# Indoor security patrol robot

**Who needs it and why**
- We guard airports and office blocks, run our own fleet and build it in our own workshop.
- A robot that patrols by itself lets one guard watch several floors.

**What it must do**
- Patrol at 0.6 m/s or more, for 6 hours on a charge. Plan on an average draw of 110 W.
- Measure its surroundings in three dimensions, all round, out to 15 m, with two fresh views a second.
- Send all-round video from at least 0.9 m above the floor. The guard can listen and speak.
- Stop short of descending stairs, even on a polished floor (friction 0.3).

**Where it must fit**
- Gates 600 mm wide; no taller than 1,450 mm, so that staff see over it.
- Our docking alcoves are 650 mm wide, and it turns on the spot in them.
- Our docks have three pads side by side, 13 mm apart and 134 mm above the floor, on a nose 100 mm wide that stands 30 mm out from the dock. The outer two charge a 25.6 V battery at 28.8 V and 18 A. The middle one is a pilot that must make last and break first.
- Ramps of 1:20, and hollows of 4 mm under one wheel.
- At most 75 kg, for our lifting platform.

**Safety**
- It stays upright when pushed at 1 m height with a fifth of its weight.
- Anyone can stop it by hand (ISO 13850). No single fault defeats the stop, and only a guard restarts it.
- A guard can roll it away without power. Passers-by can't switch it off.

**Surroundings and service**
- Dry indoor floors, 5 to 35 °C, with knocks from trolleys and feet.
- Fuses can be changed on site with hand tools.

**Volume and cost**
- 40 a year.
- Parts and outside work: 14,000 euros a robot.
- Tooling: 20,000 euros in all.

## Design

**What the building asks for**

Six hours at 110 W take 660 Wh. I plan on 65 kg, a weight of 638 N. A fifth of that is 128 N, and at 1 m it makes 128 N m, the hardest load on the layout.

For the drive I add a 1:20 ramp (638 x 0.05 = 32 N), rolling drag at 3 % (19 N) and a start at 0.5 m/s² (65 x 0.5 = 33 N). That is 84 N, or 42 N a wheel with two driven wheels.

**Turning in a 650 mm alcove**

Two driven wheels stand on the middle line, 450 mm apart, with a caster in each corner. The farthest corner of the base lies about 297 mm from the centre, so it turns in 594 mm. With the driven axle 150 mm forward, the rear corner would swing at hypot(402, 157) = 432 mm, far outside the alcove.

One caster at each end would be cheaper. Even with its swivel 240 mm out, at the edge of the base, the line from such a caster to a wheel passes 157 mm from the centre, so 638 x 0.157 = 100 N would tip the robot. Four casters put the front edge at 170 mm with their wheels trailing: 638 x 0.17 = 108 N.

That is still short of 128 N. Casters 30 mm farther out would give 638 x 0.2 = 128 N, but only while the robot stands level, and with the same lobes the base would then turn in about 640 mm and leave 5 mm a side. Ballast doesn't help, because the push grows with the weight. Smaller casters must go out by more than 30 mm, with the lobes drawn in round them, and the arms must droop less; by how much, so that alcove, dock, ramp and drop sensors still work, has to be worked out.

**Keeping both driven wheels on the floor**

Where a 1:20 ramp begins, rigid wheels between casters 190 mm fore and aft would hang 190 x 0.05 / 2 = 4.8 mm in the air. So each drive sits on a trailing arm, pivoted 100 mm ahead of the axle, with about 10 mm of travel each way. A spring on the arm's tail and the drive's own weight load each tyre with about 147 N.

Soft springs alone give 4.6 N/mm at the wheel, and a 100 N push from the side would put the arms on their stops. Both arms are therefore pinned to one steel pivot bar, whose 7 mm neck twists. It adds 15 N/mm between the wheels and keeps the lean under 1 degree. With the arms on opposite stops the neck sees about 430 MPa in shear. The bar is drawn in C45, which even quenched and tempered yields at about 490 x 0.58 = 284 MPa. It must change to a spring steel such as 51CrV4 (900 x 0.58 = 522 MPa), and its fatigue has to be worked out. Two nylon clamps on the bar damp the swing, each with about 32 N at the wheel.

The price is reach. A 4 mm hollow under one wheel costs 4 x 19.6 = 78 N of spring force and 32 N of friction, which leaves 37 N on that tyre.

**From gearmotor to tyre**

The wheel is 184 mm, so 42 N needs 3.9 N m. A 100 W gearmotor at 30:1 gives 6 N m rated and 15 N m peak, and 72 rpm gives 0.7 m/s.

A wheel set straight on the 14 mm gearhead shaft would put its share of the weight and every knock on the gearhead's own bearings. A 20 mm axle in two 6004 bearings takes the load instead, and the gearhead only turns it. The arms and forks are milled steel, the axles and housings turned. At 80 sets a year, neither needs a casting pattern.

**Seeing the room and the floor**

A fixed scanner on top with a 30 degree band would first meet the floor 1,300 / tan 15° = 4.9 m away. I put three plain 2D scanners on a turning head, their axes raised 35 degrees. At 60 rpm they give three views a second, where one scanner would give one.

The head's inertia is about 0.01 kg m², so reaching 60 rpm in 1 s takes 0.06 N m. The drive gives at least 0.5 N m through a 4:1 belt, and the rest covers seals and slip ring. Two 40 mm bearings leave a 28 mm bore for the slip ring.

The scanners can't see the floor within 977 mm of the centre. A depth camera in the front light band covers that ground in the direction of travel and warns 500 mm ahead of the casters. At friction 0.3 the two tyres brake with 74 N in all, because braking unloads the arms. From 0.7 m/s that takes 0.7² / (2 x 1.14) = 0.21 m, plus 0.11 m of delay: 320 mm. Four corner sensors look under the hem as a second guard. The front two allow a stop from 0.5 m/s, so the robot slows where the camera sees no floor. It reverses only to dock, at 0.3 m/s.

**A heavy foot and a slim mast**

The chassis is 6 mm steel, laser cut and bent, with its floor 36 mm up and raised shelves over the casters. Its cut edges are rounded to 1 mm before powder coating, because powder coats square edges thinly, and they cut hands. Two 12.8 V, 30 Ah modules stand just above the motors. Four 25 mm slotted aluminium posts on a 160 mm square carry three equipment decks and the head. Sawn profile and flat decks need no tooling, and cross pins set the deck heights without measuring.

**Covers on a small tooling budget**

Injection moulds for skins this size would break the tooling limit. Ten covers are vacuum-formed ABS, 3 mm thick, from only four shapes: base, lower panel, upper panel and shoulder. Routing and drilling make the variants. The base walls lean 3 degrees so that they leave the tool. Covers with lugs, clips or undercuts, such as the waist, fenders and head shroud, are printed in nylon powder. Steel corners and nylon posts back the base against trolleys and feet.

**Stopping, docking and wires**

Two palm buttons, the brake-release handle and a watchdog act through a two-channel relay on two contactors in series. Spring brakes then close, unless the handle holds them open, while computer and radio stay on.

The buttons stand 28 mm out from chest and back, red on yellow, 750 mm above the floor. One in a pocket 280 mm up would take fingers, not a palm. Their heads end about 243 mm from the middle, inside the line of the lobes, so neither alcove nor dock presses them.

If the first contactor welded, the 33 ohm precharge resistor alone would still pass up to 28.8 / 33 = 0.9 A around the second. So it has a relay of its own, which the second channel opens at once but closes ahead of the second contactor, and the drivers still charge first. The release handle opens both brakes by Bowden wires and keeps the motors dead. It sits with the main switch behind a hatch with pin-key screws.

The power contacts stand 3.5 mm proud of the plug and the pilot 1.5 mm, so the pilot makes last. Power and signal looms climb through grommets on opposite sides of the decks. The drive cables have slack for the arms, and the brake sheaths hang in long curves.

**Building and opening it**

The base is wired open. Then the base cover comes down over the posts, followed by wheels and fenders, equipped decks, head drive, battery, panels and head. Each lower side panel comes off with four pin-key screws and opens the fuses. The weak point is the battery: the waist must come off before it slides out forward.

**Check against the brief**

- Speed: met, 0.7 m/s against 0.6.
- Running time: met at 110 W with fresh packs, 768 / 110 = 7.0 h. Under 660 / 768 = 86 % of their capacity they fall short; how much they lose by age and at 5 °C has to be worked out. The draw itself is to be tested.
- Scanning: met, three views a second, 20 m range. How dense each view is depends on the scanners' line rate and is to be tested.
- Video and speech: met, cameras at 1,012 mm, but near the robot gaps remain between the three views; how far out they reach is to be tested.
- Stairs: met by calculation, 320 mm of the 500 mm seen. Above 0.5 m/s this rests on the depth camera alone; how well it sees the edge of a polished floor is to be tested. No flight fits between the front corner sensors, whose beams land 2 x 235 = 470 mm apart.
- Gate and height: met, 512 of 600 mm and 1,300 of 1,450 mm.
- Alcove: met, 594 of 650 mm.
- Dock: met, pitch 13 mm, tips 134 mm high. The tips lie inside the line of the rear lobes, and the dock's nose reaches in between them. Fuse (25 A) and diode (30 A) suit the 18 A; how warm the contacts get is to be tested.
- Ramp: met, 3.9 of 6 N m.
- Hollow: met, with 37 N left on the tyre. It rests on an assumed damper friction of 0.25.
- Mass: met, 65 of 75 kg.
- Push: missed, at most 108 N of 128 N fore and aft, and less once the robot leans on its springs. From about 60 N one pair of casters already lifts. Sideways isn't shown: a tyre 225 mm out holds 638 x 0.225 = 144 N with the robot level, but the lean up to the arm's stop takes part of that. It has to be worked out with the height of the centre of mass, then tested.
- Stop: the guard's reset is met, because the relay stays off until the control board passes it on, and so are the buttons' form and place (ISO 13850), with a palm button at 750 mm on chest and back. Single faults are to be tested: if the first contactor welds, the second and the precharge relay must cut the drivers off, and the brakes must close all the same.
- Rolling by hand: the handle frees both brakes without power; the push it then takes is to be tested.
- Tampering: met against bare hands and plain hex keys. The main switch is behind the pin-key screws, and every other screw that shows above the hem takes the pin key too, because a plain key would open the side panels, and with them the fuses.
- Knocks and temperature: knocks are missed, because there is no bumper; a jolt or excess wheel current halts the drives after contact. A soft, touch-sensing edge round the base must halt them sooner; its thickness counts in the alcove and at the dock, so it has to be worked out together with the casters. How the covers take knocks, and how warm the robot runs at 35 °C, are to be tested.
- Fuses: met, four pin-key screws a side.
- Cost and tooling: not costed, so neither limit is shown; both totals must be worked out before release. Four forming shapes, printed small covers, sawn posts and plain 2D scanners serve them. The tyre needs a mould as well.

**Still too easy to tip, and without a bumper**

The model that follows has neither the smaller casters farther out, with the lobes and arms to suit, nor the soft edge round the base. Both hold up its release, and so does the pivot bar's steel.

design.py (build123d, millimetres) builds the pieces and their assembly, and ends with product, the parts list, where each made piece names the folder of its shop programs. Its other words: bodies: what moves as one, the first standing still; joins: how the copies of a body hold; joints: a tree, each at 0 in the pose drawn; stops: copies that meet at the end of a range; couples: gears, screws, belts and cables; rolls: how it runs on the floor; springs: their two ends; cables: drawn only; order: each copy with the way it comes from, and how far; show: about six seconds of the product at work; along: threaded on before the wire is fixed; yearly: how many are made in a year; spec: the ratings, loads, sizes and flows of such a product; drives: what moves each axis. Part 1 of 4:

FILE: design.py
"""SQ-2 indoor security patrol robot. X forward, Y left, Z up; the origin is on the floor between the wheels."""

import contextlib
import functools
import math

from build123d import *


# ---- Skin
HEIGHT = 1300
HEM_Z, NECK_Z, WAIST_Z, BELT_Z, SHOULDER_Z, HEAD_Z, CAP_Z = 35, 214, 393, 678, 960, 1146, 1256
SPINDLE_ROWS = [(108, 200), (156, 280), (190, WAIST_Z), (211, 500), (218, BELT_Z), (205, 820), (179, SHOULDER_Z),
                (123, HEAD_Z), (95, 1204), (63, CAP_Z), (39, 1283), (0, HEIGHT)]  # radius, height
WALL, SEAM, HEAD_GAP, BOND = 3, 1.2, 2.4, 0.1  # covers: wall, seam, running gap, glue line
DRAFT = 3
NECK, NECK_CORNER, NECK_BLEND, NECK_ROOT = 246, 14, 18, 5
SIDE_Y, TAIL_X = 219, -224  # the base's flat sides and the recess in its tail, at the hem
# Ribs of the base cover, from the nose round the left side to the tail. Each runs from the hem to a point inside the neck:
# hem x, y; top of the wall z; shoulder set-back, z; crown set-back, z; inner end x, y, z
BASE_RIBS = [
    (214, 0, 85, 5, 126, 64, 178, 105, 0, 188),
    (214, 30, 85, 5, 126, 64, 178, 105, 30, 188),
    (214, 55, 85, 5, 126, 64, 178, 105, 50, 188),
    (214, 69, 85, 5, 126, 64, 178, 105, 56, 188),
    (232, 82, 88, 7, 138, 70, 177, 105, 62, 191),
    (249, 94, 90, 10, 150, 76, 176, 105, 68, 194),
    (250, 118, 90, 10, 152, 76, 177, 105, 78, 195),
    (246, 158, 88, 11, 148, 76, 176, 105, 92, 195),
    (226, 198, 92, 13, 150, 72, 178, 103, 103, 195),
    (184, 215, 118, 9, 168, 52, 184, 90, 105, 197),
    (140, SIDE_Y, 152, 8, 184, 34, 190, 76, 105, 199),
    (95, SIDE_Y, 176, 10, 197, 26, 200, 58, 105, 202),
    (48, SIDE_Y, 194, 10, 209, 22, 210, 32, 105, 205),
    (0, SIDE_Y, 200, 10, 213, 22, 213, 0, 105, 206),
    (-48, SIDE_Y, 194, 10, 208, 22, 209, -32, 105, 205),
    (-90, SIDE_Y, 174, 9, 192, 24, 196, -56, 105, 201),
    (-118, SIDE_Y, 162, 8, 182, 26, 187, -70, 105, 197),
    (-136, 216, 156, 8, 177, 26, 183, -80, 105, 195),
    (-184, 192, 144, 7, 167, 30, 176, -92, 105, 193),
    (-232, 168, 128, 8, 156, 34, 169, -100, 104, 191),
    (-252, 157, 122, 9, 153, 40, 169, -104, 100, 190),
    (-253, 138, 122, 8, 156, 38, 169, -105, 90, 190),
    (-253, 114, 122, 8, 158, 38, 170, -105, 78, 190),
    (-252, 98, 124, 8, 159, 36, 171, -105, 70, 190),
    (-238, 87, 130, 6, 163, 33, 173, -105, 64, 190),
    (TAIL_X, 76, 146, 7, 171, 28, 176, -105, 58, 190),
    (TAIL_X, 63, 162, 8, 175, 24, 177, -105, 52, 190),
    (TAIL_X, 32, 164, 8, 175, 22, 177, -105, 30, 190),
    (TAIL_X, 0, 164, 8, 175, 22, 177, -105, 0, 190),
]
LEAN = math.tan(math.radians(DRAFT))

# ---- Openings and fittings of the skin; angles run from forward to the left
SEAM_ANGLES = (45, 135, -135, -45)
PANEL_SCREW_ANGLE, PANEL_SCREW_EDGE = 3, 27  # from the upright and from the level seam
CAMERA_ANGLES, CAMERA_Z, BEZEL_D, BEZEL_HOLE, LENS_D = (0, 120, -120), 1012, 22, 20, 14
LAMP_Z, LAMP_D, LAMP_EYE = 1052, 34, 15
OVAL_ANGLES, OVAL_Z, OVAL = (90, -90), 1054, (72, 33)
HAND_ANGLES, HAND_Z, PORT_D = (60, -60), 989, 17
VENT_ANGLES, VENT_ZS, VENT = (155, -155), (1074, 1093, 1112), (40, 4.5)
FRONT_CAMERA_Z, MICROPHONE_Z = 897, 826
GRILLE_Z, GRILLE_D, GRILLE_PITCH, GRILLE_SLOT, GRILLE_COUNT = 873, 140, 22, 6, 6
GRILLE = [(GRILLE_Z + rise, round(math.sqrt(GRILLE_D ** 2 - 4 * rise ** 2)))
          for rise in ((k - (GRILLE_COUNT - 1) / 2) * GRILLE_PITCH for k in range(GRILLE_COUNT))]  # height, length
LIGHT_Z, LIGHT = 345, (272, 26)
# A depth camera in the front light band sees the floor over the robot's width, from 270 ahead of the axle to beyond the scanners' blind circle.
# It warns of a drop or a low obstacle 500 ahead of the casters; on a slick floor (friction 0.3) a stop from 0.7 m/s takes 320, with 0.15 s of delay.
FLOOR_CAMERA, FLOOR_CAMERA_AT, FLOOR_CAMERA_DIP, FLOOR_CAMERA_HOLES = (26, 8, 8), (172, 351), 45, 42
FLOOR_WINDOW, FLOOR_WINDOW_T, FLOOR_WINDOW_LEDGE = (32, 19), 2, 1.5
STOP_Z, STOP_SEAT_D, STOP_SEAT_T, STOP_HOLE, STOP_L = 750, 60, 6.5, 34.6, 36  # palm buttons on chest and back
WAIST_LAP_ZS, WAIST_LAP_ANGLE = (250, 356), 87  # screws that join the halves
WAIST_LUG_ANGLES, WAIST_PAD_ANGLES, WAIST_LUG_R = (-80, -55, 55, 80), (-15, 15), 173  # the screws lie behind the screwed side panels
FENDER_Z, FENDER_R, FENDER_Y, FENDER_FACE_R, FENDER_FACE_Y, FENDER_WALL = 95, 118, 212, 92, 256, 2.2
ARCH_R, ARCH_SILL, ARCH_MOUTH, CLIP_ANGLES, CLIP_ARC, CLIP_T, CLIP_BARB = 111, 8, (192, 20), (32, 148), 14, 1.5, 0.7
FENDER_RIB_ANGLES, FENDER_RIB_ARC, FENDER_RIB_T = (3, 177), 38, 3.5
FENDER_LUG, FENDER_SCREW_AT = (14, 6), (95, 193)  # width and thickness; under the chassis
HATCH_CORNERS, HATCH_R, HATCH_TILT = ((140, 35, 180), (206, 57, 112), (213, 57, 55)), 11, 45  # left half; it comes off forward and upward
HATCH_SCREW_ATS = ((160, 32), (184, 39))
HATCH_BOSS, HATCH_SEAT, HATCH_RIB_PITCH, HATCH_RIB_ZS = 10, WALL + 1, 40, (60, 90)
FRAME_XS, FRAME_YS, FRAME_WALL_YS, FRAME_T, FRAME_FOOT = (134, 146, 160, 172, 184, 191), (23, 60), (44, 51), 9, (196, 36)
LOBE_POST_XS, LOBE_POST_T, LOBE_FOOT_XS, LOBE_GAP = (146, 170, 195, 215, 227, 234), 12, (153, 227), 0.5
PLUG_Z, PLUG_PLATE, PLUG_SCREWS, PLUG, PLUG_FLANGE, PLUG_OUT, PLUG_IN = 139, (84, 44), (72, 32), (48, 24), (56, 28), 24, 10
PLUG_DROP, REFLECTOR, REFLECTOR_RISE = 6, (16, 9, 3), 12  # from the middle of the plate
CONTACT_XS, PLUG_LID_SCREWS = (-13, 0, 13), ((-6.5, -8), (6.5, 8))
FIT = 0.3  # a side, round what is bonded into an opening

# ---- Chassis and frame
PLATE, DECK, THIN = 6, 3, 2  # steel plate, decks, brackets
BEND_R = {PLATE: 8, DECK: 3, THIN: 2}  # inside
FLOOR_Z, SHELF_Z, WEB_X, SHELF_X, SHELF_Y, WING_X, WING_Y = 36, 80, 126, 202, 160, 106, 200
# The shelves' left corners run out into the lobes, so that a knock on the cover lands on steel
SHELF_EARS = ([(SHELF_X, 76), (239, 102), (239, 142), (225, 179), (206, 196), (165, 196), (165, SHELF_Y)],
              [(-140, SHELF_Y), (-140, 193), (-162, 193), (-243, 152), (-243, 104), (-SHELF_X, 76)])
FLOOR_TOP, SHELF_TOP = FLOOR_Z + PLATE, SHELF_Z + PLATE
CASTER_X, CASTER_Y, CASTER_HOLES, CASTER_D, CASTER_TRAIL, CASTER_PLATE = 190, 126, 44, 60, 20, 2.5
POST, POST_SQUARE, POST_TOP, POST_LIP = 25, 160, 1085, 2.2  # 25 mm slotted profile, M6 core
POST_IN, POST_OUT = (POST_SQUARE - POST) / 2, (POST_SQUARE + POST) / 2
TRAY_X, TRAY_TOP, TRAY_GAP, TRAY_SCREW_ZS = 110, 144, 96, (65, 110)  # a gearmotor slides out through the gap
BATTERY, TERMINAL_YS, TERMINAL_ZS, TERMINAL_OUT = (181, 133, 112), (46, 33, 58), (70, 85), 11  # one of two modules; sockets for plus, minus and data
STACK_STUD, STACK_PITCH = (14, 3), 70
GATE_Z, GATE_BAR, GATE_TONGUE, GATE_LIP, PAD = TRAY_TOP + BATTERY[2], 50, 50, 36, (28, 46, 3)
ANGLE, ANGLE_WALL, ANGLE_LONG, ANGLE_HOLE, ANGLE_PIN = (30, 45), 5, 24, 18, 36  # deck bracket
DECK_ZS, SPRING_PIN, POST_WINDOW = (WAIST_Z, BELT_Z, SHOULDER_Z), (4, 22), POST + 4
POWER_WAY, SIGNAL_WAY, SENSOR_WAY, HEAD_WAY = (-122, 45), (122, -45), (0, 0), (40, -70)
SIDE_WAYS = {"left": (78, 116), "right": (78, -116)}
GROMMET_HOLE, HEAD_GROMMET_HOLE, LAMP_GROMMET_HOLE = 36, 24, 14
BOOT_D, BOOT_L, BOOT_HOLE, ANTENNA_STUD = 6, 9, 8, 11  # the moulded relief of a sensor's lead
PLUG_WINDOW, PLUG_WINDOW_OFF, LEAD_SLOT = (18, 10), 13, 5  # passes a moulded USB-A plug of 16 x 8
RAIL_ARC, RAIL_FOOT, RAIL_SCREW = 11, 8, 30  # degrees; thickness of a foot; its screw, from the skin
BOARD, BOARD_HOLES, BOARD_T, BOARD_Y, STANDOFF = (120, 90), (110, 80), 1.6, 113, 10
LAMP_BOARD, LAMP_HOLES, LAMP_STANDOFF, LAMP_PLUG = (32, 26), 22, 6, (0, -8)
POWER_PLUGS = {"supply": (-48, 22), "converter": (-42, -36), "control": (-14, -36), "safety": (14, -36), "scanners": (42, -36)}
CONTROL_PLUGS = {"supply": (-38, 38), "safety": (-20, 38), "charge": (-2, 38), "rear strip": (14, 38), "front strip": (27, 38), "fans": (40, 38),
                 "battery CAN": (53, 28), "left CAN": (53, 16), "right CAN": (53, 4), "head CAN": (53, -8), "lamps": (53, -23),
                 "rear left cliff": (-42, -38), "rear right cliff": (-29, -38), "front left cliff": (-16, -38), "front right cliff": (-3, -38),
                 "left hand": (10, -38), "right hand": (23, -38), "computer": (37, -38)}
SWITCH_X, SWITCH_Z, SWITCH_Y, SWITCH_BRACKET, SWITCH = 154, 110, 19, (76, 42), (32, 18, 22)  # main switch and brake release, behind the hatch
RELEASE_D, RELEASE_L, RELEASE_STROKE, ADJUSTER_PITCH, ADJUSTER_IN, ADJUSTER_OUT = 22, 30, 10, 10, 7, 10
# Drop sensors look out under the hem at each corner: x, y of the left one's window, and its heading. The front beams meet the floor 154 ahead of
# the casters and outside the tyres' tracks. Where the floor camera sees no floor the robot keeps under 0.5 m/s, from which a stop takes 120 at
# friction 0.3, with 20 ms of delay. It reverses only to dock, at 0.3 m/s.
CLIFF_ATS, CLIFF_Z, CLIFF_DIP = {"front": (209, 191, 21), "rear": (-171, 184, 158)}, 33, 15
CLIFF_D, CLIFF_L, CLIFF_NOSE, CLIFF_BRACKET_W, CLIFF_FOOT, CLIFF_HOLES = 8, 32, 12, 14, 27, (12, 22)
FAN, FAN_T, FAN_HOLES, FAN_Y = 60, 15, 50, 62
CAMERA, LENS_HOLDER, LENS_THREAD, LENS_L = (26, 26, 14), 8, (12, 0.5, 6), 14  # M12 x 0.5 S-mount
ANTENNA_ATS = ((-138, -44), (130, 44))
SENSOR_R, RANGE_R, HAND_R, HANGER_R, READER_R = 126, 122, 156, 160, 46  # uprights of the brackets, from the axis
FOOT, FOOT_HOLE, FOOT_PITCH, HANGER_PITCH, CAMERA_HOLES, SPEAKER_HOLES = 24, 17, 18, 44, 18, 66

# ---- Wheel drives. Places along the axle are distances from the middle plane.
WHEEL_D, TRACK, TYRE_W, RIM_D = 184, 450, 28, 156  # at full bump the tyre is 4 clear of the fender
AXLE_Z, WHEEL_IN, WHEEL_OUT = WHEEL_D / 2, (TRACK - TYRE_W) / 2, (TRACK + TYRE_W) / 2
WEB_IN, DISH_D, WHEEL_HOLE_R = 216, 140, 50
# Each tyre carries 147 N, less 0.62 of its braking force. Both arms are pinned to one pivot bar, whose twist takes the roll with 15 N/mm between the
# wheels: 100 N from the side at 1 m lean the body 0.7 degrees, and one wheel still follows a hollow of 5. Two friction dampers on the bar each add
# 32 N at the wheel against any swing. The front casters stay down up to 6.5 N m a wheel; the drivers' ramp of 0.5 m/s2 asks 1.5.
PIVOT_X, PIVOT_Z, PIVOT_BOSS = 100, 62, 13
SPRING_X, ARM_IN, ARM_T, ARM_HALF, ARM_TAIL, ARM_SWING, ARM_SLOT = -65, 143, 30, 34, 12, 5.5, (21, 12)
ARM_OUT, ARM_MID = ARM_IN + ARM_T, ARM_IN + ARM_T / 2
GEAR_PILOT, GEAR_PCD, GEAR_SHAFT, GEAR_KEY, GEAR_RATIO = 50, 70, 14, 5, 30  # 60 mm planetary flange
GEAR_L, MOTOR_L, BRAKE_L, ENCODER_L = 58, 42, 22, 14
BRAKE_LEVER_X, BRAKE_STOP_X, BRAKE_WIRE_R, BRAKE_WIRE_BACK = -32, -17, 27, 6  # the release wire runs level, under the encoder
# Each Bowden sheath hangs free in one long S, with no bend under R 50 over the arm's travel: its middle, and its direction there
SHEATH_MIDDLES = {"left": ((50, -9, 80), (1, -0.6, 0.8)), "right": ((50, -7, 92), (1, -0.2, 0.8))}
BEARING_6004, BEARING_YS = (20, 42, 12), (174, 199)
BEARING_OUT = BEARING_YS[1] + BEARING_6004[2]
KEY, KEY_L, KEY_Y, KEY_DEPTH = 6, 16, 227, 3.5  # DIN 6885 A
FORK_XS, FORK_W, FORK_H, FORK_GAP, FORK_FLOOR, FORK_SCREW_X, FORK_HOLES = (-30, 12), 58, 32, 32.2, 4, -20, 45
BAR_D, BUSH_D, CROSS_PIN_PITCH, DRIFT_HOLE = 12, 14, 14, 5
DAMPER_XS, DAMPER_Y, DAMPER_W, DAMPER_H, DAMPER_SLIT, DAMPER_SCREW_X = (-26, 12), 111, 24, 38, 4, -18
SHOULDER_SCREW = (8, 80, 11)  # ISO 7379: shoulder, its length, length of the M6 thread
DAMPER_SPRING = (13.5, 2.5, SHOULDER_SCREW[1] - DAMPER_H)  # outside, wire, fitted length
BUFFER, BUFFER_ZS, SPRING_D, SPRING_WIRE, SPRING_L = (20, 10), (59.4, 115), 30, 2.2, 57
SPRING_Z = AXLE_Z + ARM_TAIL / 2

# ---- Head but for the scanners' places. Heights of the drive count from the top of its deck.
HEAD_TURN, SCANNER_TILT, SCANNER, SCANNER_R, SCANNER_Z = -58, 35, 50, 67, 1214
THIRDS = (0, 120, 240)
HEAD_DECK_T, HEAD_DECK_D, HOUSING_PCD, HOUSING_FLANGE = 6, 272, 76, 6
HEAD_BASE = POST_TOP + HEAD_DECK_T
BEARING_6808, HEAD_BEARING_ZS = (40, 52, 7), (-2, 31)
ROTOR_Z, ROTOR_T, ROTOR_D, ROTOR_PILOT, ROTOR_SCREW_R = 93, 5, 184, 46, 29
ROTOR_TOP = HEAD_BASE + ROTOR_Z + ROTOR_T
ROTOR_SCREW_ANGLE, LUG_ANGLE, PILLAR_ANGLE, CAP_ANGLE = 45, 60, 75, 30  # from a scanner
LUG_R, CAP_SCREW_R, PILLAR_L, SLIP_PCD, SCANNER_HOLES = 48, 50, 25, 35, 40
SCANNER_FOOT_SCREWS, SCANNER_DOWEL_R = ((46, -12), (46, 12)), 36
HEAD_MOTOR_X, HEAD_MOTOR_PCD, TENSION_Y = -85, 28, 31
BELT_PITCH, BELT_W, BELT_Z0, HEAD_TEETH, MOTOR_TEETH = 3, 9, -19.5, 80, 20  # HTD 330-3M-9
PULLEY_Z, PULLEY_W, SPINDLE_FLAT, CODE_RING_Z, TORQUE_ARM_X = -21, 12, 16.7, 47, 62

# ---- Turned pieces: (diameter, from, to) outside, and the same inside
EDGE = 0.5  # lead-in chamfer
AXLE = [(26, ARM_IN + 5, BEARING_YS[0]), (20.01, BEARING_YS[0], BEARING_OUT), (19.97, BEARING_OUT, WHEEL_OUT - 1)], []
AXLE_BORE, AXLE_SLOT, AXLE_SCREW_Y = 22, 19, 158
HUB_HOUSING = ([(GEAR_PILOT - 0.04, ARM_OUT - 6, ARM_OUT), (82, ARM_OUT, ARM_OUT + 8), (54, ARM_OUT + 8, BEARING_OUT + 3)],
               [(BEARING_6004[1], ARM_OUT - 6, BEARING_OUT), (37, BEARING_OUT, BEARING_OUT + 3)])
HUB_GROOVE = (44.5, BEARING_YS[0] - 1.85, BEARING_YS[0])  # DIN 472 42
WHEEL = [(RIM_D, WHEEL_IN, WHEEL_OUT)], [(DISH_D, WHEEL_IN, WEB_IN), (20, WEB_IN, WHEEL_OUT)]
BEARING_SPACER = tuple([(d, BEARING_YS[0] + BEARING_6004[2], BEARING_YS[1])] for d in (26, 20.2))
WHEEL_SPACER = tuple([(d, BEARING_OUT, WEB_IN)] for d in (26, 20.2))
PIVOT_BAR = [(BAR_D - 0.03, -ARM_MID - FORK_W / 2, ARM_MID + FORK_W / 2)], []
BAR_NECK_D, BAR_NECK_L, BAR_TAPER = 7, 96, 10
CAP_FOOT, CAP_TOP = BUFFER_ZS[1] + BUFFER[1], SPRING_Z + SPRING_L + 4
POST_THREADS = 12, 14  # depth at the foot and at the top
SPRING_POST = [(20, FLOOR_TOP, BUFFER_ZS[0]), (9.9, BUFFER_ZS[0], CAP_FOOT + 6)], []
SPRING_CAP = [(20, CAP_FOOT, CAP_TOP - 4), (32, CAP_TOP - 4, CAP_TOP)], []
HEAD_HOUSING = [(59.8, -5, 0), (88, 0, HOUSING_FLANGE), (62, HOUSING_FLANGE, 44)], [(49, -5, HEAD_BEARING_ZS[0]), (BEARING_6808[1], HEAD_BEARING_ZS[0], 44)]
HEAD_SHOULDER = HEAD_BEARING_ZS[1] + BEARING_6808[2]
HEAD_GROOVE = (53.2, HEAD_SHOULDER, HEAD_SHOULDER + 1.6)  # snap ring SB 52, which has no lugs to touch the spindle
HEAD_SPACER = tuple([(d, HEAD_BEARING_ZS[0] + BEARING_6808[2], HEAD_BEARING_ZS[1])] for d in (51.9, 48))
SPINDLE_END, SPINDLE_STEP, SPINDLE_THREAD = -34, -5, (35, 1.5)  # for a KMK 7 locknut
HEAD_SPINDLE = ([(SPINDLE_THREAD[0], SPINDLE_END, SPINDLE_STEP), (39.97, SPINDLE_STEP, HEAD_SHOULDER),
                 (43.94, HEAD_SHOULDER, CODE_RING_Z + 8), (48, CODE_RING_Z + 8, ROTOR_Z - 8),
                 (70, ROTOR_Z - 8, ROTOR_Z), (ROTOR_PILOT - 0.04, ROTOR_Z, ROTOR_Z + ROTOR_T)], [(28, SPINDLE_END, ROTOR_Z + ROTOR_T)])
SPINDLE_RELIEF = (32.7, PULLEY_Z - 2, PULLEY_Z + 1)
CONTACT_COLLAR, CONTACT_TRAVEL, CONTACT_TAIL, CONTACT_THREAD, LUG_T, LUG_MOUTH = (10.5, 6, 8), 4, -PLUG_IN - 6, 8, 0.8, (13, 3)
CONTACT, PILOT = [([(6, CONTACT_TAIL, CONTACT_TRAVEL - PLUG_IN), (8, CONTACT_TRAVEL - PLUG_IN, CONTACT_COLLAR[1]), CONTACT_COLLAR,
                    (6, CONTACT_COLLAR[2], PLUG_OUT + proud)], []) for proud in (3.5, 1.5)]  # the pilot makes last and breaks first

# ---- Cased units: case, pitch of the two M4 holes in its base, sockets on its top, cooling fins
UNITS = {
    "Wheel driver": ((68, 44, 24), 44, [(-24, -15), (-24, 0), (-10, 15), (-24, 15), (-10, 0)], 5),
    "Fuse holder": ((60, 30, 18), 30, [(-20, 0), (20, -7), (20, 7)], 0),
    "Bus bar": ((70, 18, 14), 40, [(x, 0) for x in range(-30, 31, 10)], 0),
    "Contactor": ((44, 56, 36), 26, [(12, 18), (0, 18), (-12, 18), (12, -18), (0, -18), (-12, -18), (-12, 0), (12, 0)], 0),
    "Precharge resistor": ((30, 28, 15), 18, [(9, 9), (-9, -9)], 0),
    "Precharge relay": ((30, 28, 18), 18, [(4, -9), (-10, 0), (9, 9)], 0),
    "Charge diode": ((60, 36, 20), 40, [(0, -12), (-20, 10), (0, 0), (20, 0), (-20, -10)], 0),
    "Motor fuses": ((30, 38, 18), 16, [(-9, 0), (9, 12), (9, 0), (9, -12)], 0),
    "Logic fuse": ((30, 18, 18), 16, [(-9, 0), (9, 0)], 0),
    "Battery guard": ((70, 20, 22), 40, [(x, 0) for x in range(-27, 28, 18)], 0),
    "Converter": ((80, 110, 38), 60, [(-30, 42), (-30, 20), (-30, 0), (-30, -20), (-30, -40)], 6),
    "Safety relay": ((45, 100, 70), 28, [(0, 40), (0, 20), (0, 0), (0, -40), (0, -20), (-14, 10), (-14, -30)], 0),
    "Computer": ((124, 200, 62), 100, [(-52, y) for y in range(-84, 85, 14)], 9),
    "Ethernet switch": ((100, 64, 28), 70, [(-36, 20), (-12, 20), (12, 20), (36, 20)], 0),
    "Router": ((100, 70, 30), 70, [(-36, -20), (-12, -20), (12, -20), (36, -20)], 0),
    "Amplifier": ((56, 70, 22), 36, [(-18, -24), (-18, 0), (-18, 24)], 4),
    "Head driver": ((44, 56, 20), 28, [(-12, -20), (-12, 20), (12, -20), (12, 20), (0, -20)], 0),
    "Rotor switch": ((36, 36, 10), 24, [(12, 0), (-8, 13), (-8, -13), (-4, 0)], 0),
}
SOCKET = (9, 8, 3)
UNIT_ATS = {"Wheel driver": [(162, 76), (162, -76)], "Contactor": [(-158, 62), (-158, -62)], "Precharge resistor": [(-155, -17)], "Precharge relay": [(-155, 17)],
            "Bus bar": [(-74, -116)], "Charge diode": [(-74, 116)],
            "Fuse holder": [(-78, 126)], "Motor fuses": [(-78, -138)], "Logic fuse": [(-78, -108)], "Battery guard": [(-82, 0)],
            "Converter": [(-30, 0)], "Safety relay": [(45, 0)],
            "Computer": [(0, 0)], "Ethernet switch": [(0, 145)], "Router": [(0, -148)], "Amplifier": [(-140, -30)],
            "Head driver": [(88, 14)], "Rotor switch": [(0, 0)]}
UNIT_TURNS = {"Fuse holder": 90, "Battery guard": 90}
FLOOR_UNITS = ("Bus bar", "Charge diode")
SHELF_UNITS = ("Wheel driver", "Contactor", "Precharge resistor", "Precharge relay")
WAIST_UNITS = ("Fuse holder", "Motor fuses", "Logic fuse", "Battery guard", "Converter", "Safety relay")
BELT_UNITS = ("Computer", "Ethernet switch", "Router", "Amplifier")

CLEAR = {3: 3.4, 4: 4.5, 5: 5.5, 6: 6.6, 8: 9}  # clearance holes
CLINCH_HOLES, STANDOFF_HOLE = {3: 4.2, 5: 6.4}, 4.2
DOWEL_SEATS = {3: 2.97, 4: 3.97}  # reamed under size where a dowel is pressed in
DIAMOND_SHANK, DIAMOND_HEAD = (4, 6), (3.95, 7)  # diameter and length of a fork's diamond pin
DIAMOND_LAND, DIAMOND_WIDTH = 1, 3.2  # each of its two lands; across its relieved sides
UP, DOWN = (0, 0, 1), (0, 0, -1)
ON = (Align.CENTER, Align.CENTER, Align.MIN)
UNDER = (Align.CENTER, Align.CENTER, Align.MAX)
SIDES = {"left": 1, "right": -1}


# ---- Places and common features

def facing(point, normal, x_dir=None):
    """A place whose Z points along the normal."""
    return Location(Plane(point, x_dir=x_dir, z_dir=normal))


def upright(r, z, angle=0):
    """A place that looks level and outward; its X runs level, its Y up."""
    return Rot(0, 0, angle) * facing((r, 0, z), (1, 0, 0), (0, 1, 0))


def polar(r, angle):
    return r * math.cos(math.radians(angle)), r * math.sin(math.radians(angle))


def corners(width, depth, x=0, y=0):
    return [(x + i * width / 2, y + j * depth / 2) for i in (1, -1) for j in (1, -1)]


def pair_x(pitch, x=0, y=0):
    return [(x + pitch / 2, y), (x - pitch / 2, y)]


def pair_y(pitch, x=0, y=0):
    return [(x, y + pitch / 2), (x, y - pitch / 2)]


def turned_by(angles, points):
    return [tuple(Vector(*p).rotate(Axis.Z, angle))[:2] for angle in angles for p in points]


def thirds(r, angle):
    return [polar(r, angle + turn) for turn in THIRDS]


def quarters(pcd):
    return [polar(pcd / 2, angle) for angle in SEAM_ANGLES]


def above(z, points, frame=Location()):
    """Places on a face that looks up."""
    return [frame * Pos(x, y, z) for x, y in points]


def below(z, points, frame=Location()):
    """Places on a face that looks down."""
    return [frame * Pos(x, y, z) * Rot(180, 0, 0) for x, y in points]


def holes(d, depth, places):
    """Feature: holes that start at the places and run against their Z."""
    with Locations(*places):
        Cylinder(d / 2, depth, align=UNDER, mode=Mode.SUBTRACT)


def disc(d, z0, z1, points=((0, 0),), mode=Mode.ADD):
    """Feature: upright cylinders."""
    with Locations(*above(z0, points)):
        Cylinder(d / 2, z1 - z0, align=ON, mode=mode)


def bore(d, z0, z1, points=((0, 0),)):
    disc(d, z0, z1, points, Mode.SUBTRACT)


def block(xs, ys, zs, mode=Mode.ADD):
    """Feature: a box between limits."""
    with Locations((sum(xs) / 2, sum(ys) / 2, sum(zs) / 2)):
        Box(abs(xs[1] - xs[0]), abs(ys[1] - ys[0]), abs(zs[1] - zs[0]), mode=mode)


def span(width, middle=0):
    return middle - width / 2, middle + width / 2


def contour(steps, side):
    """Radius and height along a stepped outside (side 1) or bore (-1), with a lead-in at each edge that stands out."""
    points = []
    for k, (d, z0, z1) in enumerate(steps):
        r = d / 2
        first = k == 0 or side * (d - steps[k - 1][0]) > 2 * EDGE
        last = k == len(steps) - 1 or side * (d - steps[k + 1][0]) > 2 * EDGE
        points += [(r - side * EDGE, z0), (r, z0 + EDGE)] if first else [(r, z0 + EDGE * (abs(d - steps[k - 1][0]) < EDGE))]
        points += [(r, z1 - EDGE), (r - side * EDGE, z1)] if last else [(r, z1)]
    return points


def lathe_section(outside, inside):
    """Sketch: half the section of a turned piece."""
    back = contour(inside, -1)[::-1] if inside else [(0, outside[-1][2]), (0, outside[0][1])]
    with BuildSketch(Plane.XZ) as sketch:
        Polygon(*contour(outside, 1), *back, align=None)
    return sketch.sketch


def bent_section(path, thickness):
    """Sketch: a bent sheet seen along Y. The metal lies left of the path."""
    points = [Vector(*p) for p in path]
    ways = [(b - a).normalized() for a, b in zip(points, points[1:])]
    lefts = [Vector(-w.Y, w.X) for w in ways]
    others = [p + (a + b) * (thickness / (1 + a.dot(b))) for p, a, b in zip(points, lefts[:1] + lefts, lefts + lefts[-1:])]
    with BuildSketch(Plane.XZ) as sketch:
        Polygon(*points, *others[::-1], align=None)
        for k in range(1, len(points) - 1):
            outer, inner = (points[k], others[k]) if ways[k - 1].cross(ways[k]).Z > 0 else (others[k], points[k])
            fillet(sketch.vertices().sort_by_distance(inner)[0], BEND_R[thickness])
            fillet(sketch.vertices().sort_by_distance(outer)[0], BEND_R[thickness] + thickness)
    return sketch.sketch


def slot_section(place, length, width):
    with BuildSketch(Plane(place)) as sketch:
        SlotOverall(length, width)
    return sketch.sketch


def rounded_section(place, size, radius, grow=0):
    with BuildSketch(Plane(place)) as sketch:
        RectangleRounded(size[0] + 2 * grow, size[1] + 2 * grow, radius + grow)
    return sketch.sketch


def hexagon_section(across, z):
    with BuildSketch(Plane.XY.offset(z)) as sketch:
        RegularPolygon(across / 2, 6, major_radius=False)
    return sketch.sketch


# ---- The skin, from which all covers are cut

@functools.cache
def meridian(inset=0):
    """The spindle's outline as radius and height, or a line that far inside it."""
    ends = [(0.6, 0.8), (-1, 0)]
    if not inset:
        return Edge.make_spline(SPINDLE_ROWS, tangents=ends, scale=False)
    line = meridian()
    return Edge.make_spline([line @ (k / 120) + (line % (k / 120)).rotate(Axis.Z, 90) * inset for k in range(121)], tangents=ends, scale=False)


@functools.cache
def share_at(z, inset=0):
    """How far along the outline that height lies."""
    low, high = 0, 1
    for _ in range(36):
        middle = (low + high) / 2
        low, high = (middle, high) if (meridian(inset) @ middle).Y < z else (low, middle)
    return high


def skin_r(z, inset=0):
    return (meridian(inset) @ share_at(z, inset)).X


def on_skin(angle, z, out=0):
    """A place on the spindle, its Z square to the surface."""
    point, way = meridian() @ share_at(z), meridian() % share_at(z)
    return Rot(0, 0, angle) * facing((point.X, 0, z), (way.Y, 0, -way.X), (0, 1, 0)) * Pos(0, 0, out)


def band_section(z0, z1, outer=0, inner=WALL):
    """Sketch: the skin between two heights and two depths; without an inner depth, solid to the axis."""
    line = meridian(outer).trim(share_at(z0, outer), share_at(z1, outer))
    with BuildSketch(Plane.XZ) as sketch:
        with BuildLine():
            add(line)
            if inner is None:
                Polyline(line @ 0, (0, z0), *([(0, z1)] if z1 < HEIGHT else []), line @ 1)
            else:
                back = meridian(inner).trim(share_at(z0, inner), share_at(z1, inner))
                add(back)
                Line(line @ 0, back @ 0)
                Line(line @ 1, back @ 1)
        make_face()
    return sketch.sketch


def band(z0, z1, outer, inner, arc):
    """A stretch of the skin, centred on +X."""
    with BuildPart() as part:
        revolve(band_section(z0, z1, outer, inner).rotate(Axis.Z, -arc / 2), Axis.Z, arc)
    return part.part


def smoothed(points, closed):
    """Twice as many points, nearer to the smooth curve that the given ones guide."""
    count, out = len(points), []
    for k, p in enumerate(points):
        before, after = points[k - 1], points[(k + 1) % count]
        out += [(before + p * 6 + after) / 8 if closed or 0 < k < count - 1 else p, (p + after) / 2]
    return out if closed else out[:-1]


@functools.cache
def base_form(inset=0, foot=HEM_Z):
    """The lobed base, lofted through rings that cross its ribs; with an inset, the room inside."""
    rows = BASE_RIBS + [(x, -y, *rest, end_x, -end_y, end_z) for x, y, *rest, end_x, end_y, end_z in BASE_RIBS[-2:0:-1]]
    ribs = []
    for k, (x, y, wall_z, back, edge_z, run, crown_z, *end) in enumerate(rows):
        hem, end = Vector(x, y), Vector(*end)
        inward = (Vector(end.X, end.Y) - hem).normalized()
        along = (Vector(*rows[(k + 1) % len(rows)][:2]) - Vector(*rows[k - 1][:2])).normalized()
        square = Vector(-along.Y, along.X)
        wall = [hem + square * LEAN * (z - HEM_Z) + Vector(0, 0, z) for z in (foot, wall_z - 20, wall_z)]
        top = [hem + square * back + Vector(0, 0, edge_z), hem + inward * run + Vector(0, 0, crown_z), end, Vector(end.X * 0.8, end.Y * 0.8, NECK_Z - 14)]
        ribs.append(smoothed(smoothed(wall + top, False), False))
    rings = [smoothed(ring, True) for ring in zip(*ribs)]
    count = len(rings[0])
    breaks = [16, 40, count - 40, count - 16, count + 16]  # the four corners
    wires = []
    for j, ring in enumerate(rings):
        lower, upper = rings[max(j - 1, 0)], rings[min(j + 1, len(rings) - 1)]
        points = [p - (ring[(k + 1) % count] - ring[k - 1]).cross(upper[k] - lower[k]).normalized() * inset for k, p in enumerate(ring)]
        if j in (0, len(rings) - 1):
            points = [Vector(p.X, p.Y, ring[0].Z - inset * bool(j)) for p in points]
        wires.append(Wire([Edge.make_spline([points[k % count] for k in range(a, b + 1)], [(points[(k + 1) % count] - points[(k - 1) % count]) / 2 for k in (a, b)],
                                            parameters=list(range(a, b + 1)), scale=False) for a, b in zip(breaks, breaks[1:])]))
    return Solid.make_loft(wires)


def base_body(inset, top, foot=HEM_Z):
    """The base with its square neck."""
    root = NECK_Z - 44
    with BuildPart() as part:
        add(base_form(inset, foot))
        extrude(rounded_section(Pos(0, 0, root), (NECK, NECK), NECK_CORNER, LEAN * (NECK_Z - root) - inset), top - root, taper=DRAFT)
        near = part.edges().filter_by(GeomType.BSPLINE).filter_by(lambda e: all(max(abs(p.X), abs(p.Y)) < NECK / 2 + 7 for p in e.vertices()))
        fillet(near.filter_by(lambda e: root < (e @ 0.5).Z < top - 1 and abs((e % 0.5).Z) < 0.9), NECK_ROOT + inset)
    return part.part


@functools.cache
def on_nose(x):
    """A place in the channel between the front lobes, on the middle plane."""
    point, normal = max(base_form(0, HEM_Z).find_intersection_points(Axis((x, HATCH_SCREW_ATS[0][1], 0), UP)), key=lambda hit: hit[0].Z)
    return facing((x, 0, point.Z), (normal.X, 0, normal.Z), (0, 1, 0))


def hatch_screws(out=0):
    return [Pos(0, side * y, 0) * on_nose(x) * Pos(0, 0, out) for side in (1, -1) for x, y in HATCH_SCREW_ATS]


def ceiling(x, y):
    """The height of the base cover's inside."""
    return max(point.Z for point, _ in base_form(WALL, HEM_Z).find_intersection_points(Axis((x, y, 0), UP)))


def panel_screws(z0, z1, out=0, turn=0):
    return [on_skin(turn + side * (45 - PANEL_SCREW_ANGLE), z, out) for side in (1, -1) for z in (z0 + PANEL_SCREW_EDGE, z1 - PANEL_SCREW_EDGE)]


def lap_screws(out=0):
    return [on_skin(side * WAIST_LAP_ANGLE, z, out) for side in (1, -1) for z in WAIST_LAP_ZS]


def rail_screws(z):
    return [polar(round(skin_r(z)) - RAIL_SCREW, angle) for angle in SEAM_ANGLES]


def post_faces(z):
    """Places on the posts' front and rear slots."""
    return [facing((x, y, z), (x, 0, 0), (0, x, 0)) for x, y in corners(2 * POST_OUT, POST_SQUARE)]


def unit_places(name, z=0, frame=Location()):
    return [place * Rot(0, 0, UNIT_TURNS.get(name, 0)) for place in above(z, UNIT_ATS[name], frame)]


def plan(frames, points):
    """Where these points of each frame lie, seen from above."""
    return [tuple((frame * Pos(*p)).position)[:2] for frame in frames for p in points]


def unit_holes(names):
    return [p for name in names for p in plan(unit_places(name), pair_x(UNITS[name][1]))]


def side_y(z):
    return SIDE_Y - LEAN * (z - HEM_Z)


def tail_x(z):
    return TAIL_X + LEAN * (z - HEM_Z)


PLATE_PLACE = facing((tail_x(PLUG_Z), 0, PLUG_Z), (-1, 0, LEAN), (0, -1, 0))
PLUG_PLACE = PLATE_PLACE * Pos(0, -PLUG_DROP)
HATCH_PLACE = Pos(HATCH_CORNERS[0][0], 0, HATCH_CORNERS[0][2]) * Rot(0, HATCH_TILT, 0)
CONTACT_TAILS = [PLUG_PLACE * Pos(x, 0, CONTACT_TAIL) * Rot(0, 180, 0) for x in CONTACT_XS]
SCANNER_PLACE = upright(SCANNER_R, SCANNER_Z) * Rot(-SCANNER_TILT, 0, 0)
STOP_PLACE = on_skin(0, STOP_Z, 2)  # the face of the chest button's seat
FLOOR_CAMERA_PLACE = upright(*FLOOR_CAMERA_AT) * Rot(FLOOR_CAMERA_DIP, 0, 0) * Pos(0, 0, -FLOOR_CAMERA[2])
FLOOR_CAMERA_SEATS = below(0, pair_x(FLOOR_CAMERA_HOLES), FLOOR_CAMERA_PLACE)
POST_ATS = corners(POST_SQUARE, POST_SQUARE)
CASTER_ATS = corners(2 * CASTER_X, 2 * CASTER_Y)
CASTER_SCREWS = [p for at in CASTER_ATS for p in corners(CASTER_HOLES, CASTER_HOLES, *at)]
DECK_SCREWS = corners(2 * (POST_OUT + ANGLE_HOLE), POST_SQUARE)
WAIST_SCREWS = [polar(WAIST_LUG_R, angle + turn) for turn in (0, 180) for angle in WAIST_LUG_ANGLES]
BOARD_SCREWS = [p for side in (1, -1) for p in corners(*BOARD_HOLES, 0, side * BOARD_Y)]
FORK_SCREW_ATS = [p for side in (1, -1) for p in pair_y(FORK_HOLES, PIVOT_X + FORK_SCREW_X, side * ARM_MID)]
FORK_DOWEL_ATS = [p for side in (1, -1) for p in pair_y(FORK_HOLES, PIVOT_X, side * ARM_MID)]
CROSS_PIN_ATS = [p for side in (1, -1) for p in pair_y(CROSS_PIN_PITCH, PIVOT_X, side * ARM_MID)]
DAMPER_ATS, DAMPER_SCREW_ATS = pair_y(2 * DAMPER_Y, PIVOT_X), pair_y(2 * DAMPER_Y, PIVOT_X + DAMPER_SCREW_X)
SPRING_ATS = pair_y(2 * ARM_MID, SPRING_X)
FRAME_FEET = pair_y(2 * FRAME_FOOT[1], FRAME_FOOT[0])
LOBE_FEET = [p for x in LOBE_FOOT_XS for p in corners(2 * x, 2 * CASTER_Y)]
FENDER_SCREWS = corners(2 * FENDER_SCREW_AT[0], 2 * FENDER_SCREW_AT[1])
SWITCH_FEET = pair_y(2 * SWITCH_Y, SWITCH_X + FOOT_HOLE)
SWITCH_PLACE, RELEASE_PLACE = [upright(SWITCH_X + DECK, SWITCH_Z) * Pos(side * SWITCH_Y, 0) for side in (1, -1)]
ADJUSTER_PLACES = below(-RELEASE_L, pair_x(ADJUSTER_PITCH), RELEASE_PLACE)
PLUG_FEET = pair_y(60, -SHELF_X + 9)
CLIFF_FRAMES = {f"{end} {side}": Pos(x, sign * y, 0) * Rot(0, 0, sign * angle) for end, (x, y, angle) in CLIFF_ATS.items() for side, sign in SIDES.items()}
CLIFF_PLACE = upright(0, CLIFF_Z) * Rot(CLIFF_DIP, 0, 0)
CLIFF_TAB = (CLIFF_PLACE * Pos(0, -CLIFF_BRACKET_W / 2, -CLIFF_NOSE)).position
CLIFF_HEEL = CLIFF_TAB.X + (SHELF_Z - CLIFF_TAB.Z) * math.tan(math.radians(CLIFF_DIP))
CLIFF_FEET = [(CLIFF_HEEL - back, 0) for back in CLIFF_HOLES]
CLIFF_SCREWS = plan(CLIFF_FRAMES.values(), CLIFF_FEET)
FAN_ATS = pair_y(2 * FAN_Y)
FAN_SCREWS = [p for at in FAN_ATS for p in corners(FAN_HOLES, FAN_HOLES, *at)[::3]]
SENSOR_FEET = (turned_by(CAMERA_ANGLES, pair_y(FOOT_PITCH, SENSOR_R + FOOT_HOLE)) + turned_by(OVAL_ANGLES, pair_y(FOOT_PITCH, RANGE_R + FOOT_HOLE))
               + turned_by(HAND_ANGLES, pair_y(FOOT_PITCH, HAND_R - FOOT_HOLE)))
HANGER_FEET = turned_by((0, 180), pair_y(HANGER_PITCH, HANGER_R - FOOT_HOLE))
READER_FEET = pair_x(FOOT_PITCH, 0, READER_R + FOOT_HOLE)
TENSION_SCREWS = pair_y(2 * TENSION_Y, HEAD_MOTOR_X)
TORQUE_ARM_SCREWS = pair_y(24, TORQUE_ARM_X)


# ---- Covers

def arch_section(side):
    with BuildSketch(Plane(upright(SIDE_Y, FENDER_Z, side * 90))) as sketch:
        Circle(ARCH_R)
        with Locations((0, HEM_Z + ARCH_SILL - FENDER_Z)):
            Rectangle(2 * ARCH_R, ARCH_R, align=(Align.CENTER, Align.MAX), mode=Mode.SUBTRACT)
        fillet(sketch.vertices().group_by(Axis.Y)[0], 11)
    return sketch.sketch


def plug_window():
    return rounded_section(upright(-PLUG_PLACE.position.X, PLUG_PLACE.position.Z, 180), PLUG_FLANGE, 4, 0.6)


def hatch_section(inset=0):
    """Sketch: the opening in the nose, seen along the way that the hatch comes off."""
    half = plan([HATCH_PLACE.inverse()], HATCH_CORNERS)
    with BuildSketch(Plane(HATCH_PLACE)) as sketch:
        Polygon(*((x, -y) for x, y in half), *half[::-1], align=None)
        fillet(sketch.vertices(), HATCH_R)
        if inset:
            offset(amount=-inset)
    return sketch.sketch


def make_base_cover():
    with BuildPart() as part:
        add(base_body(0, NECK_Z - SEAM / 2))
        add(base_body(WALL, NECK_Z + 10), mode=Mode.SUBTRACT)
        for side in (1, -1):
            extrude(arch_section(side), 24, both=True, mode=Mode.SUBTRACT)
            extrude(slot_section(Pos(0, side * (SIDE_Y - WALL / 2), HEM_Z - 1), *ARCH_MOUTH), ARCH_SILL + 3, mode=Mode.SUBTRACT)
        extrude(plug_window(), 8, both=True, mode=Mode.SUBTRACT)
        extrude(hatch_section(), 45, both=True, mode=Mode.SUBTRACT)
        holes(CLEAR[3], 10, above(3, corners(*PLUG_SCREWS), PLATE_PLACE))
    return part.part


def make_hatch():
    """Covers the main switch and the brake release; only the guard's pin key turns its screws. Two ribs pass a kick at its foot to the chassis."""
    with BuildPart() as room:
        add(base_form(WALL, HEM_Z))
        for y in span(HATCH_RIB_PITCH):
            block((SHELF_X + FIT, HATCH_CORNERS[-1][0]), span(WALL, y), HATCH_RIB_ZS, Mode.SUBTRACT)
    with BuildPart() as part:
        extrude(hatch_section(SEAM), 45, both=True)
        add(base_form(0, HEM_Z), mode=Mode.INTERSECT)
        add(room.part, mode=Mode.SUBTRACT)
        with Locations(*hatch_screws(-HATCH_SEAT)):
            Cylinder(HATCH_BOSS / 2, 2, align=ON)
        holes(CLEAR[3], 10, hatch_screws(3))
    return part.part


def make_wheel_cover():
    """A fixed fender. Two ribs locate it in the arch, two lugs are screwed to the chassis, and two clips keep its rim on the cover.
    The clips bend by 0.9 % of strain; their catches slope, and each lets go at a pull of 20 N."""
    slope = (FENDER_R - FENDER_FACE_R) / (FENDER_FACE_Y - FENDER_Y)
    back, across = FENDER_Y - 6, FENDER_WALL * math.hypot(1, slope)
    axle = Axis((0, 0, FENDER_Z), (0, 1, 0))
    with BuildPart() as part:
        with BuildSketch(Plane.XY.offset(FENDER_Z)) as section:
            Polygon((FENDER_R + 6 * slope, back), (FENDER_FACE_R, FENDER_FACE_Y), (0, FENDER_FACE_Y), (0, FENDER_FACE_Y - FENDER_WALL),
                    (FENDER_FACE_R + FENDER_WALL * slope - across, FENDER_FACE_Y - FENDER_WALL), (FENDER_R + 6 * slope - across, back), align=None)
            fillet(section.vertices().sort_by_distance((FENDER_FACE_R, FENDER_FACE_Y))[0], 4)
        revolve(axis=axle)
        split(bisect_by=Plane((0, SIDE_Y + BOND, HEM_Z), z_dir=(0, 1, LEAN)))
        split(bisect_by=Plane.XY.offset(HEM_Z))
        r = ARCH_R - 0.2
        root = FENDER_Y + (FENDER_R - across - r) / slope + 2
        with BuildSketch(Plane.XY.offset(FENDER_Z), mode=Mode.PRIVATE) as rib:
            Polygon((r - FENDER_RIB_T, back), (r - 1, back), (r, back + 2), (r, root), (r - FENDER_RIB_T, root + FENDER_RIB_T / slope), align=None)
        for angle in FENDER_RIB_ANGLES:
            revolve(rib.sketch.rotate(axle, -angle - FENDER_RIB_ARC / 2), axle, FENDER_RIB_ARC)
        for angle in CLIP_ANGLES:
            catch = side_y(FENDER_Z + max(polar(ARCH_R, end)[1] for end in span(CLIP_ARC, angle))) - WALL - 0.2
            with BuildSketch(Plane.XY.offset(FENDER_Z), mode=Mode.PRIVATE) as clip:
                Polygon((r - CLIP_T, catch - 5), (r - 0.3, catch - 5), (ARCH_R + CLIP_BARB, catch - 2), (ARCH_R + CLIP_BARB, catch - 1), (r, catch), (r, root),
                        (r - CLIP_T, root + CLIP_T / slope), align=None)
            revolve(clip.sketch.rotate(axle, -angle - CLIP_ARC / 2), axle, CLIP_ARC)
        (x, y), low = FENDER_SCREW_AT, FLOOR_Z - FENDER_LUG[1]
        inner, outer = span(FENDER_LUG[0], x)
        with BuildPart(mode=Mode.PRIVATE) as lug:
            with BuildSketch(Plane.XY.offset(low)):
                Polygon((inner, y - 6), (outer, y - 6), (outer, SIDE_Y - 8), (inner, SIDE_Y + 11), align=None)
            extrude(amount=HEM_Z - FIT - low)
            block((inner, outer), (y - 6, WING_Y), (low, FLOOR_Z))
            with BuildSketch(Plane.XY.offset(low)):  # rises through the mouth of the arch into the wall
                Polygon((inner, SIDE_Y - 10), (x - 3, SIDE_Y - 10), (x, SIDE_Y - 3), (x, SIDE_Y + 1.5), (inner, SIDE_Y + 11), align=None)
            extrude(amount=HEM_Z + 4 - low)
            bore(CLEAR[4], low, FLOOR_Z, [(x, y)])
        add([lug.part, lug.part.mirror(Plane.YZ)])
    return part.part


def light_section(grow=0):
    """Sketch: the light band, seen from ahead."""
    return slot_section(upright(100, LIGHT_Z), LIGHT[0] + 2 * grow, LIGHT[1] + 2 * grow)


def waist_body(inset, z0, z1):
    """The spindle's foot, run into the square neck."""
    with BuildPart() as part:
        add(band(z0, z1, inset, None, 360))
        extrude(rounded_section(Pos(0, 0, z0), (NECK, NECK), NECK_CORNER, -inset), 130)
        if not inset:
            fillet(part.edges().filter_by(GeomType.BSPLINE).filter_by(lambda e: abs((e @ 0.3).Y) > 1), NECK_BLEND)
    return part.part

@functools.cache
def waist_half():
    """What both halves of the waist share: the shell, its light opening and the lugs under the deck."""
    z0, z1, deck = NECK_Z + SEAM / 2, WAIST_Z - SEAM / 2, WAIST_Z - DECK / 2
    with BuildPart() as part:
        add(waist_body(0, z0, z1))
        add(waist_body(WALL, z0 - 1, z1 + 1), mode=Mode.SUBTRACT)
        split(bisect_by=Plane.YZ.offset(SEAM / 2))
        extrude(light_section(), 100, mode=Mode.SUBTRACT)
        with BuildSketch(Plane.XZ, mode=Mode.PRIVATE) as lug:
            Polygon((WAIST_LUG_R - 6, deck), (WAIST_LUG_R - 6, deck - 10), (skin_r(deck - 22) - 1.5, deck - 22), (skin_r(deck) - 1.5, deck), align=None)
        for angle in WAIST_LUG_ANGLES + WAIST_PAD_ANGLES:
            revolve(lug.sketch.rotate(Axis.Z, angle - 2), Axis.Z, 4)
        holes(5, 9, above(deck, WAIST_SCREWS[:len(WAIST_LUG_ANGLES)]))
    return part.part


def make_front_waist():
    with BuildPart() as part:
        add(waist_half())
        holes(CLEAR[3], 8, lap_screws(2))
    return part.part


def make_stop_seat():
    """Bonded into a panel: flat under the stop button and its nut, and yellow round the red head."""
    with BuildPart() as part:
        with Locations(STOP_PLACE):
            Cylinder(STOP_SEAT_D / 2, 8, align=UNDER)
        add(band(STOP_Z - 40, STOP_Z + 40, -BOND, None, 60), mode=Mode.SUBTRACT)
        with Locations(STOP_PLACE * Pos(0, 0, -1)):
            Cylinder(STOP_HOLE / 2 - FIT, STOP_SEAT_T - 1, align=UNDER)
        holes(22.3, 8, [STOP_PLACE])  # 22 mm panel hole
    return part.part


def make_rear_waist():
    with BuildPart() as part:
        add(waist_half().rotate(Axis.Z, 180))
        with Locations(*lap_screws(-WALL - 0.25)):  # laps behind the front half
            Box(14, 12, 6, align=UNDER)
        for place in lap_screws(-WALL - 0.25):
            with Locations(place * Pos(math.copysign(12, place.position.Y), 0, 0)):
                Box(20, 12, 6, align=UNDER)
        holes(4, 8, lap_screws(-WALL))
    return part.part


@functools.cache
def panel(z0, z1):
    """A quarter of a band of the skin, less the seams."""
    apex = SEAM / math.sqrt(2)
    with BuildPart() as part:
        add(band(z0 + SEAM / 2, z1 - SEAM / 2, 0, WALL, 100))
        for side in (1, -1):
            split(bisect_by=Plane((apex, 0, 0), z_dir=(1, side, 0)))
    return part.part


def make_lower_end_panel():
    with BuildPart() as part:
        add(panel(WAIST_Z, BELT_Z))
    return part.part


def make_lower_side_panel():
    with BuildPart() as part:
        add(panel(WAIST_Z, BELT_Z))
        holes(CLEAR[4], 8, panel_screws(WAIST_Z, BELT_Z, 2))
    return part.part


def make_upper_side_panel():
    with BuildPart() as part:
        add(panel(BELT_Z, SHOULDER_Z))
    return part.part


def make_chest_panel():
    with BuildPart() as part:
        add(panel(BELT_Z, SHOULDER_Z))
        holes(CLEAR[4], 8, panel_screws(BELT_Z, SHOULDER_Z, 2))
        holes(PORT_D, 8, [on_skin(0, z, 2) for z in (FRONT_CAMERA_Z, MICROPHONE_Z)])
        holes(STOP_HOLE, 8, [STOP_PLACE])
    return part.part


def make_back_panel():
    with BuildPart() as part:
        add(panel(BELT_Z, SHOULDER_Z))
        holes(CLEAR[4], 8, panel_screws(BELT_Z, SHOULDER_Z, 2))
        holes(STOP_HOLE, 8, [STOP_PLACE])
        for z, length in GRILLE:
            extrude(slot_section(upright(150, z), length, GRILLE_SLOT), 80, mode=Mode.SUBTRACT)
    return part.part


def make_shoulder():
    with BuildPart() as part:
        add(band(SHOULDER_Z + SEAM / 2, HEAD_Z - HEAD_GAP / 2, 0, WALL, 360))
        holes(LAMP_D, 10, [on_skin(angle, LAMP_Z, 2) for angle in CAMERA_ANGLES])
        holes(BEZEL_HOLE, 10, [on_skin(angle, CAMERA_Z, 2) for angle in CAMERA_ANGLES])
        holes(PORT_D, 10, [on_skin(angle, HAND_Z, 2) for angle in HAND_ANGLES])
        for angle in OVAL_ANGLES:
            extrude(slot_section(upright(120, OVAL_Z, angle), *OVAL), 60, mode=Mode.SUBTRACT)
        for angle in VENT_ANGLES:
            for z in VENT_ZS:
                extrude(slot_section(upright(110, z, angle), *VENT), 60, mode=Mode.SUBTRACT)
    return part.part


def make_head_shroud():
    foot = HEAD_Z + HEAD_GAP / 2
    with BuildPart() as part:
        revolve(band_section(foot, CAP_Z).rotate(Axis.Z, 90), Axis.Z)
        with BuildSketch(Plane.XZ):
            Polygon((115, foot - 7), (117, foot - 7), (117, foot), (skin_r(foot) - 1.5, foot), (skin_r(foot + 3) - 1.5, foot + 3), (115, foot + 3), align=None)
        revolve(axis=Axis.Z)
        with BuildSketch(Plane.XZ, mode=Mode.PRIVATE) as lug:
            Polygon((LUG_R - 6, ROTOR_TOP), (skin_r(ROTOR_TOP) - 2, ROTOR_TOP), (skin_r(ROTOR_TOP + 14) - 2, ROTOR_TOP + 14), (LUG_R + 8, ROTOR_TOP + 5), (LUG_R - 6, ROTOR_TOP + 5), align=None)
        with BuildSketch(Plane.XZ, mode=Mode.PRIVATE) as boss:
            Polygon((CAP_SCREW_R - 5, CAP_Z), (CAP_SCREW_R - 5, CAP_Z - 7), (skin_r(CAP_Z - 7) - 2, CAP_Z - 7), (skin_r(CAP_Z) - 2, CAP_Z), align=None)
        for turn in THIRDS:
            extrude(lug.sketch.rotate(Axis.Z, LUG_ANGLE + turn), 6, both=True)
            extrude(boss.sketch.rotate(Axis.Z, CAP_ANGLE + turn), 5, both=True)
            extrude(rounded_section(Rot(0, 0, turn) * SCANNER_PLACE, (SCANNER, SCANNER), 2, 0.8), 50, mode=Mode.SUBTRACT)
        bore(CLEAR[4], ROTOR_TOP, ROTOR_TOP + 5, thirds(LUG_R, LUG_ANGLE))
        holes(4, 7, above(CAP_Z, thirds(CAP_SCREW_R, CAP_ANGLE)))
    return part.part


def make_cap():
    screws = thirds(CAP_SCREW_R, CAP_ANGLE)
    with BuildPart() as room:
        revolve(band_section(CAP_Z - 1, HEIGHT, WALL, None), Axis.Z)
        for turn in THIRDS:
            with Locations(Rot(0, 0, CAP_ANGLE + turn)):
                block((CAP_SCREW_R - 5, CAP_SCREW_R + 15), span(10), (CAP_Z - 2, HEIGHT), Mode.SUBTRACT)
    with BuildPart() as part:
        revolve(band_section(CAP_Z, HEIGHT, 0, None), Axis.Z)
        add(room.part, mode=Mode.SUBTRACT)
        bore(CLEAR[3], CAP_Z, HEIGHT, screws)
        bore(6.5, CAP_Z + 4, HEIGHT, screws)
    return part.part


def port_section(d, crown, flange_depth):
    """Sketch: half a round fitting for a hole of d, with a flange behind the wall."""
    r = d / 2 - FIT / 2
    with BuildSketch(Plane.XZ) as sketch:
        with BuildLine():
            back = Polyline((0, crown), (0, -flange_depth - 1.2), (r + 2, -flange_depth - 1.2), (r + 2, -flange_depth), (r, -flange_depth), (r, -0.5))
            TangentArc(back @ 0, back @ 1, tangent=(1, 0))
        make_face()
    return sketch.sketch


def seat_depth(d, z):
    """How deep a flat flange lies behind the curved wall."""
    return round(WALL + BOND + (d / 2 + 2) ** 2 / (2 * skin_r(z, WALL)), 2)


def make_lamp_lens():
    with BuildPart() as part:
        revolve(port_section(LAMP_D, 1, seat_depth(LAMP_D, LAMP_Z)), Axis.Z)
        bore(LAMP_EYE, -0.5, 2)
    return part.part


def make_camera_bezel():
    """Bonded in from outside. It ends within the wall, so that the shoulder lifts past the focused lens."""
    spigot, eye = (BEZEL_HOLE - FIT) / 2, LENS_D / 2 + 1.2
    with BuildPart() as part:
        with BuildSketch(Plane.XZ):
            Polygon((eye, -2.4), (spigot - FIT, -2.4), (spigot, FIT - 2.4), (spigot, 0), (BEZEL_D / 2, 0), (BEZEL_D / 2, 0.6), (spigot, 0.6), (eye, -1.4), align=None)
        revolve(axis=Axis.Z)
    return part.part


def make_port_window():
    with BuildPart() as part:
        revolve(port_section(PORT_D, 0.5, seat_depth(PORT_D, HAND_Z)), Axis.Z)
    return part.part


def make_microphone_port():
    with BuildPart() as part:
        revolve(port_section(PORT_D, 0.5, seat_depth(PORT_D, MICROPHONE_Z)), Axis.Z)
        bore(1.5, -6, 2, [polar(4, angle) for angle in range(30, 360, 60)])
    return part.part


def make_oval_window():
    place = upright(120, OVAL_Z)
    with BuildPart() as flange:
        add(band(OVAL_Z - 30, OVAL_Z + 30, WALL + BOND, WALL + 1.5, 50))
        extrude(slot_section(place, OVAL[0] + 8, OVAL[1] + 8), 60, mode=Mode.INTERSECT)
    with BuildPart() as part:
        add(band(OVAL_Z - 30, OVAL_Z + 30, 1, WALL + 1, 50))
        extrude(slot_section(place, OVAL[0] - 2 * FIT, OVAL[1] - 2 * FIT), 60, mode=Mode.INTERSECT)
        add(flange.part)
    return part.part


def light_band(outer, inner):
    return band(*span(2 * LIGHT[1], LIGHT_Z), outer, inner, 120)


def floor_window_section(grow=0):
    return rounded_section(upright(150, LIGHT_Z), FLOOR_WINDOW, 2, grow)


def make_light_diffuser():
    with BuildPart() as flange:
        add(light_band(WALL + BOND, WALL + 1.5))
        extrude(light_section(3), 100, mode=Mode.INTERSECT)
    with BuildPart() as part:
        add(light_band(0, WALL + 1))
        extrude(light_section(-FIT), 100, mode=Mode.INTERSECT)
        add(flange.part)
    return part.part
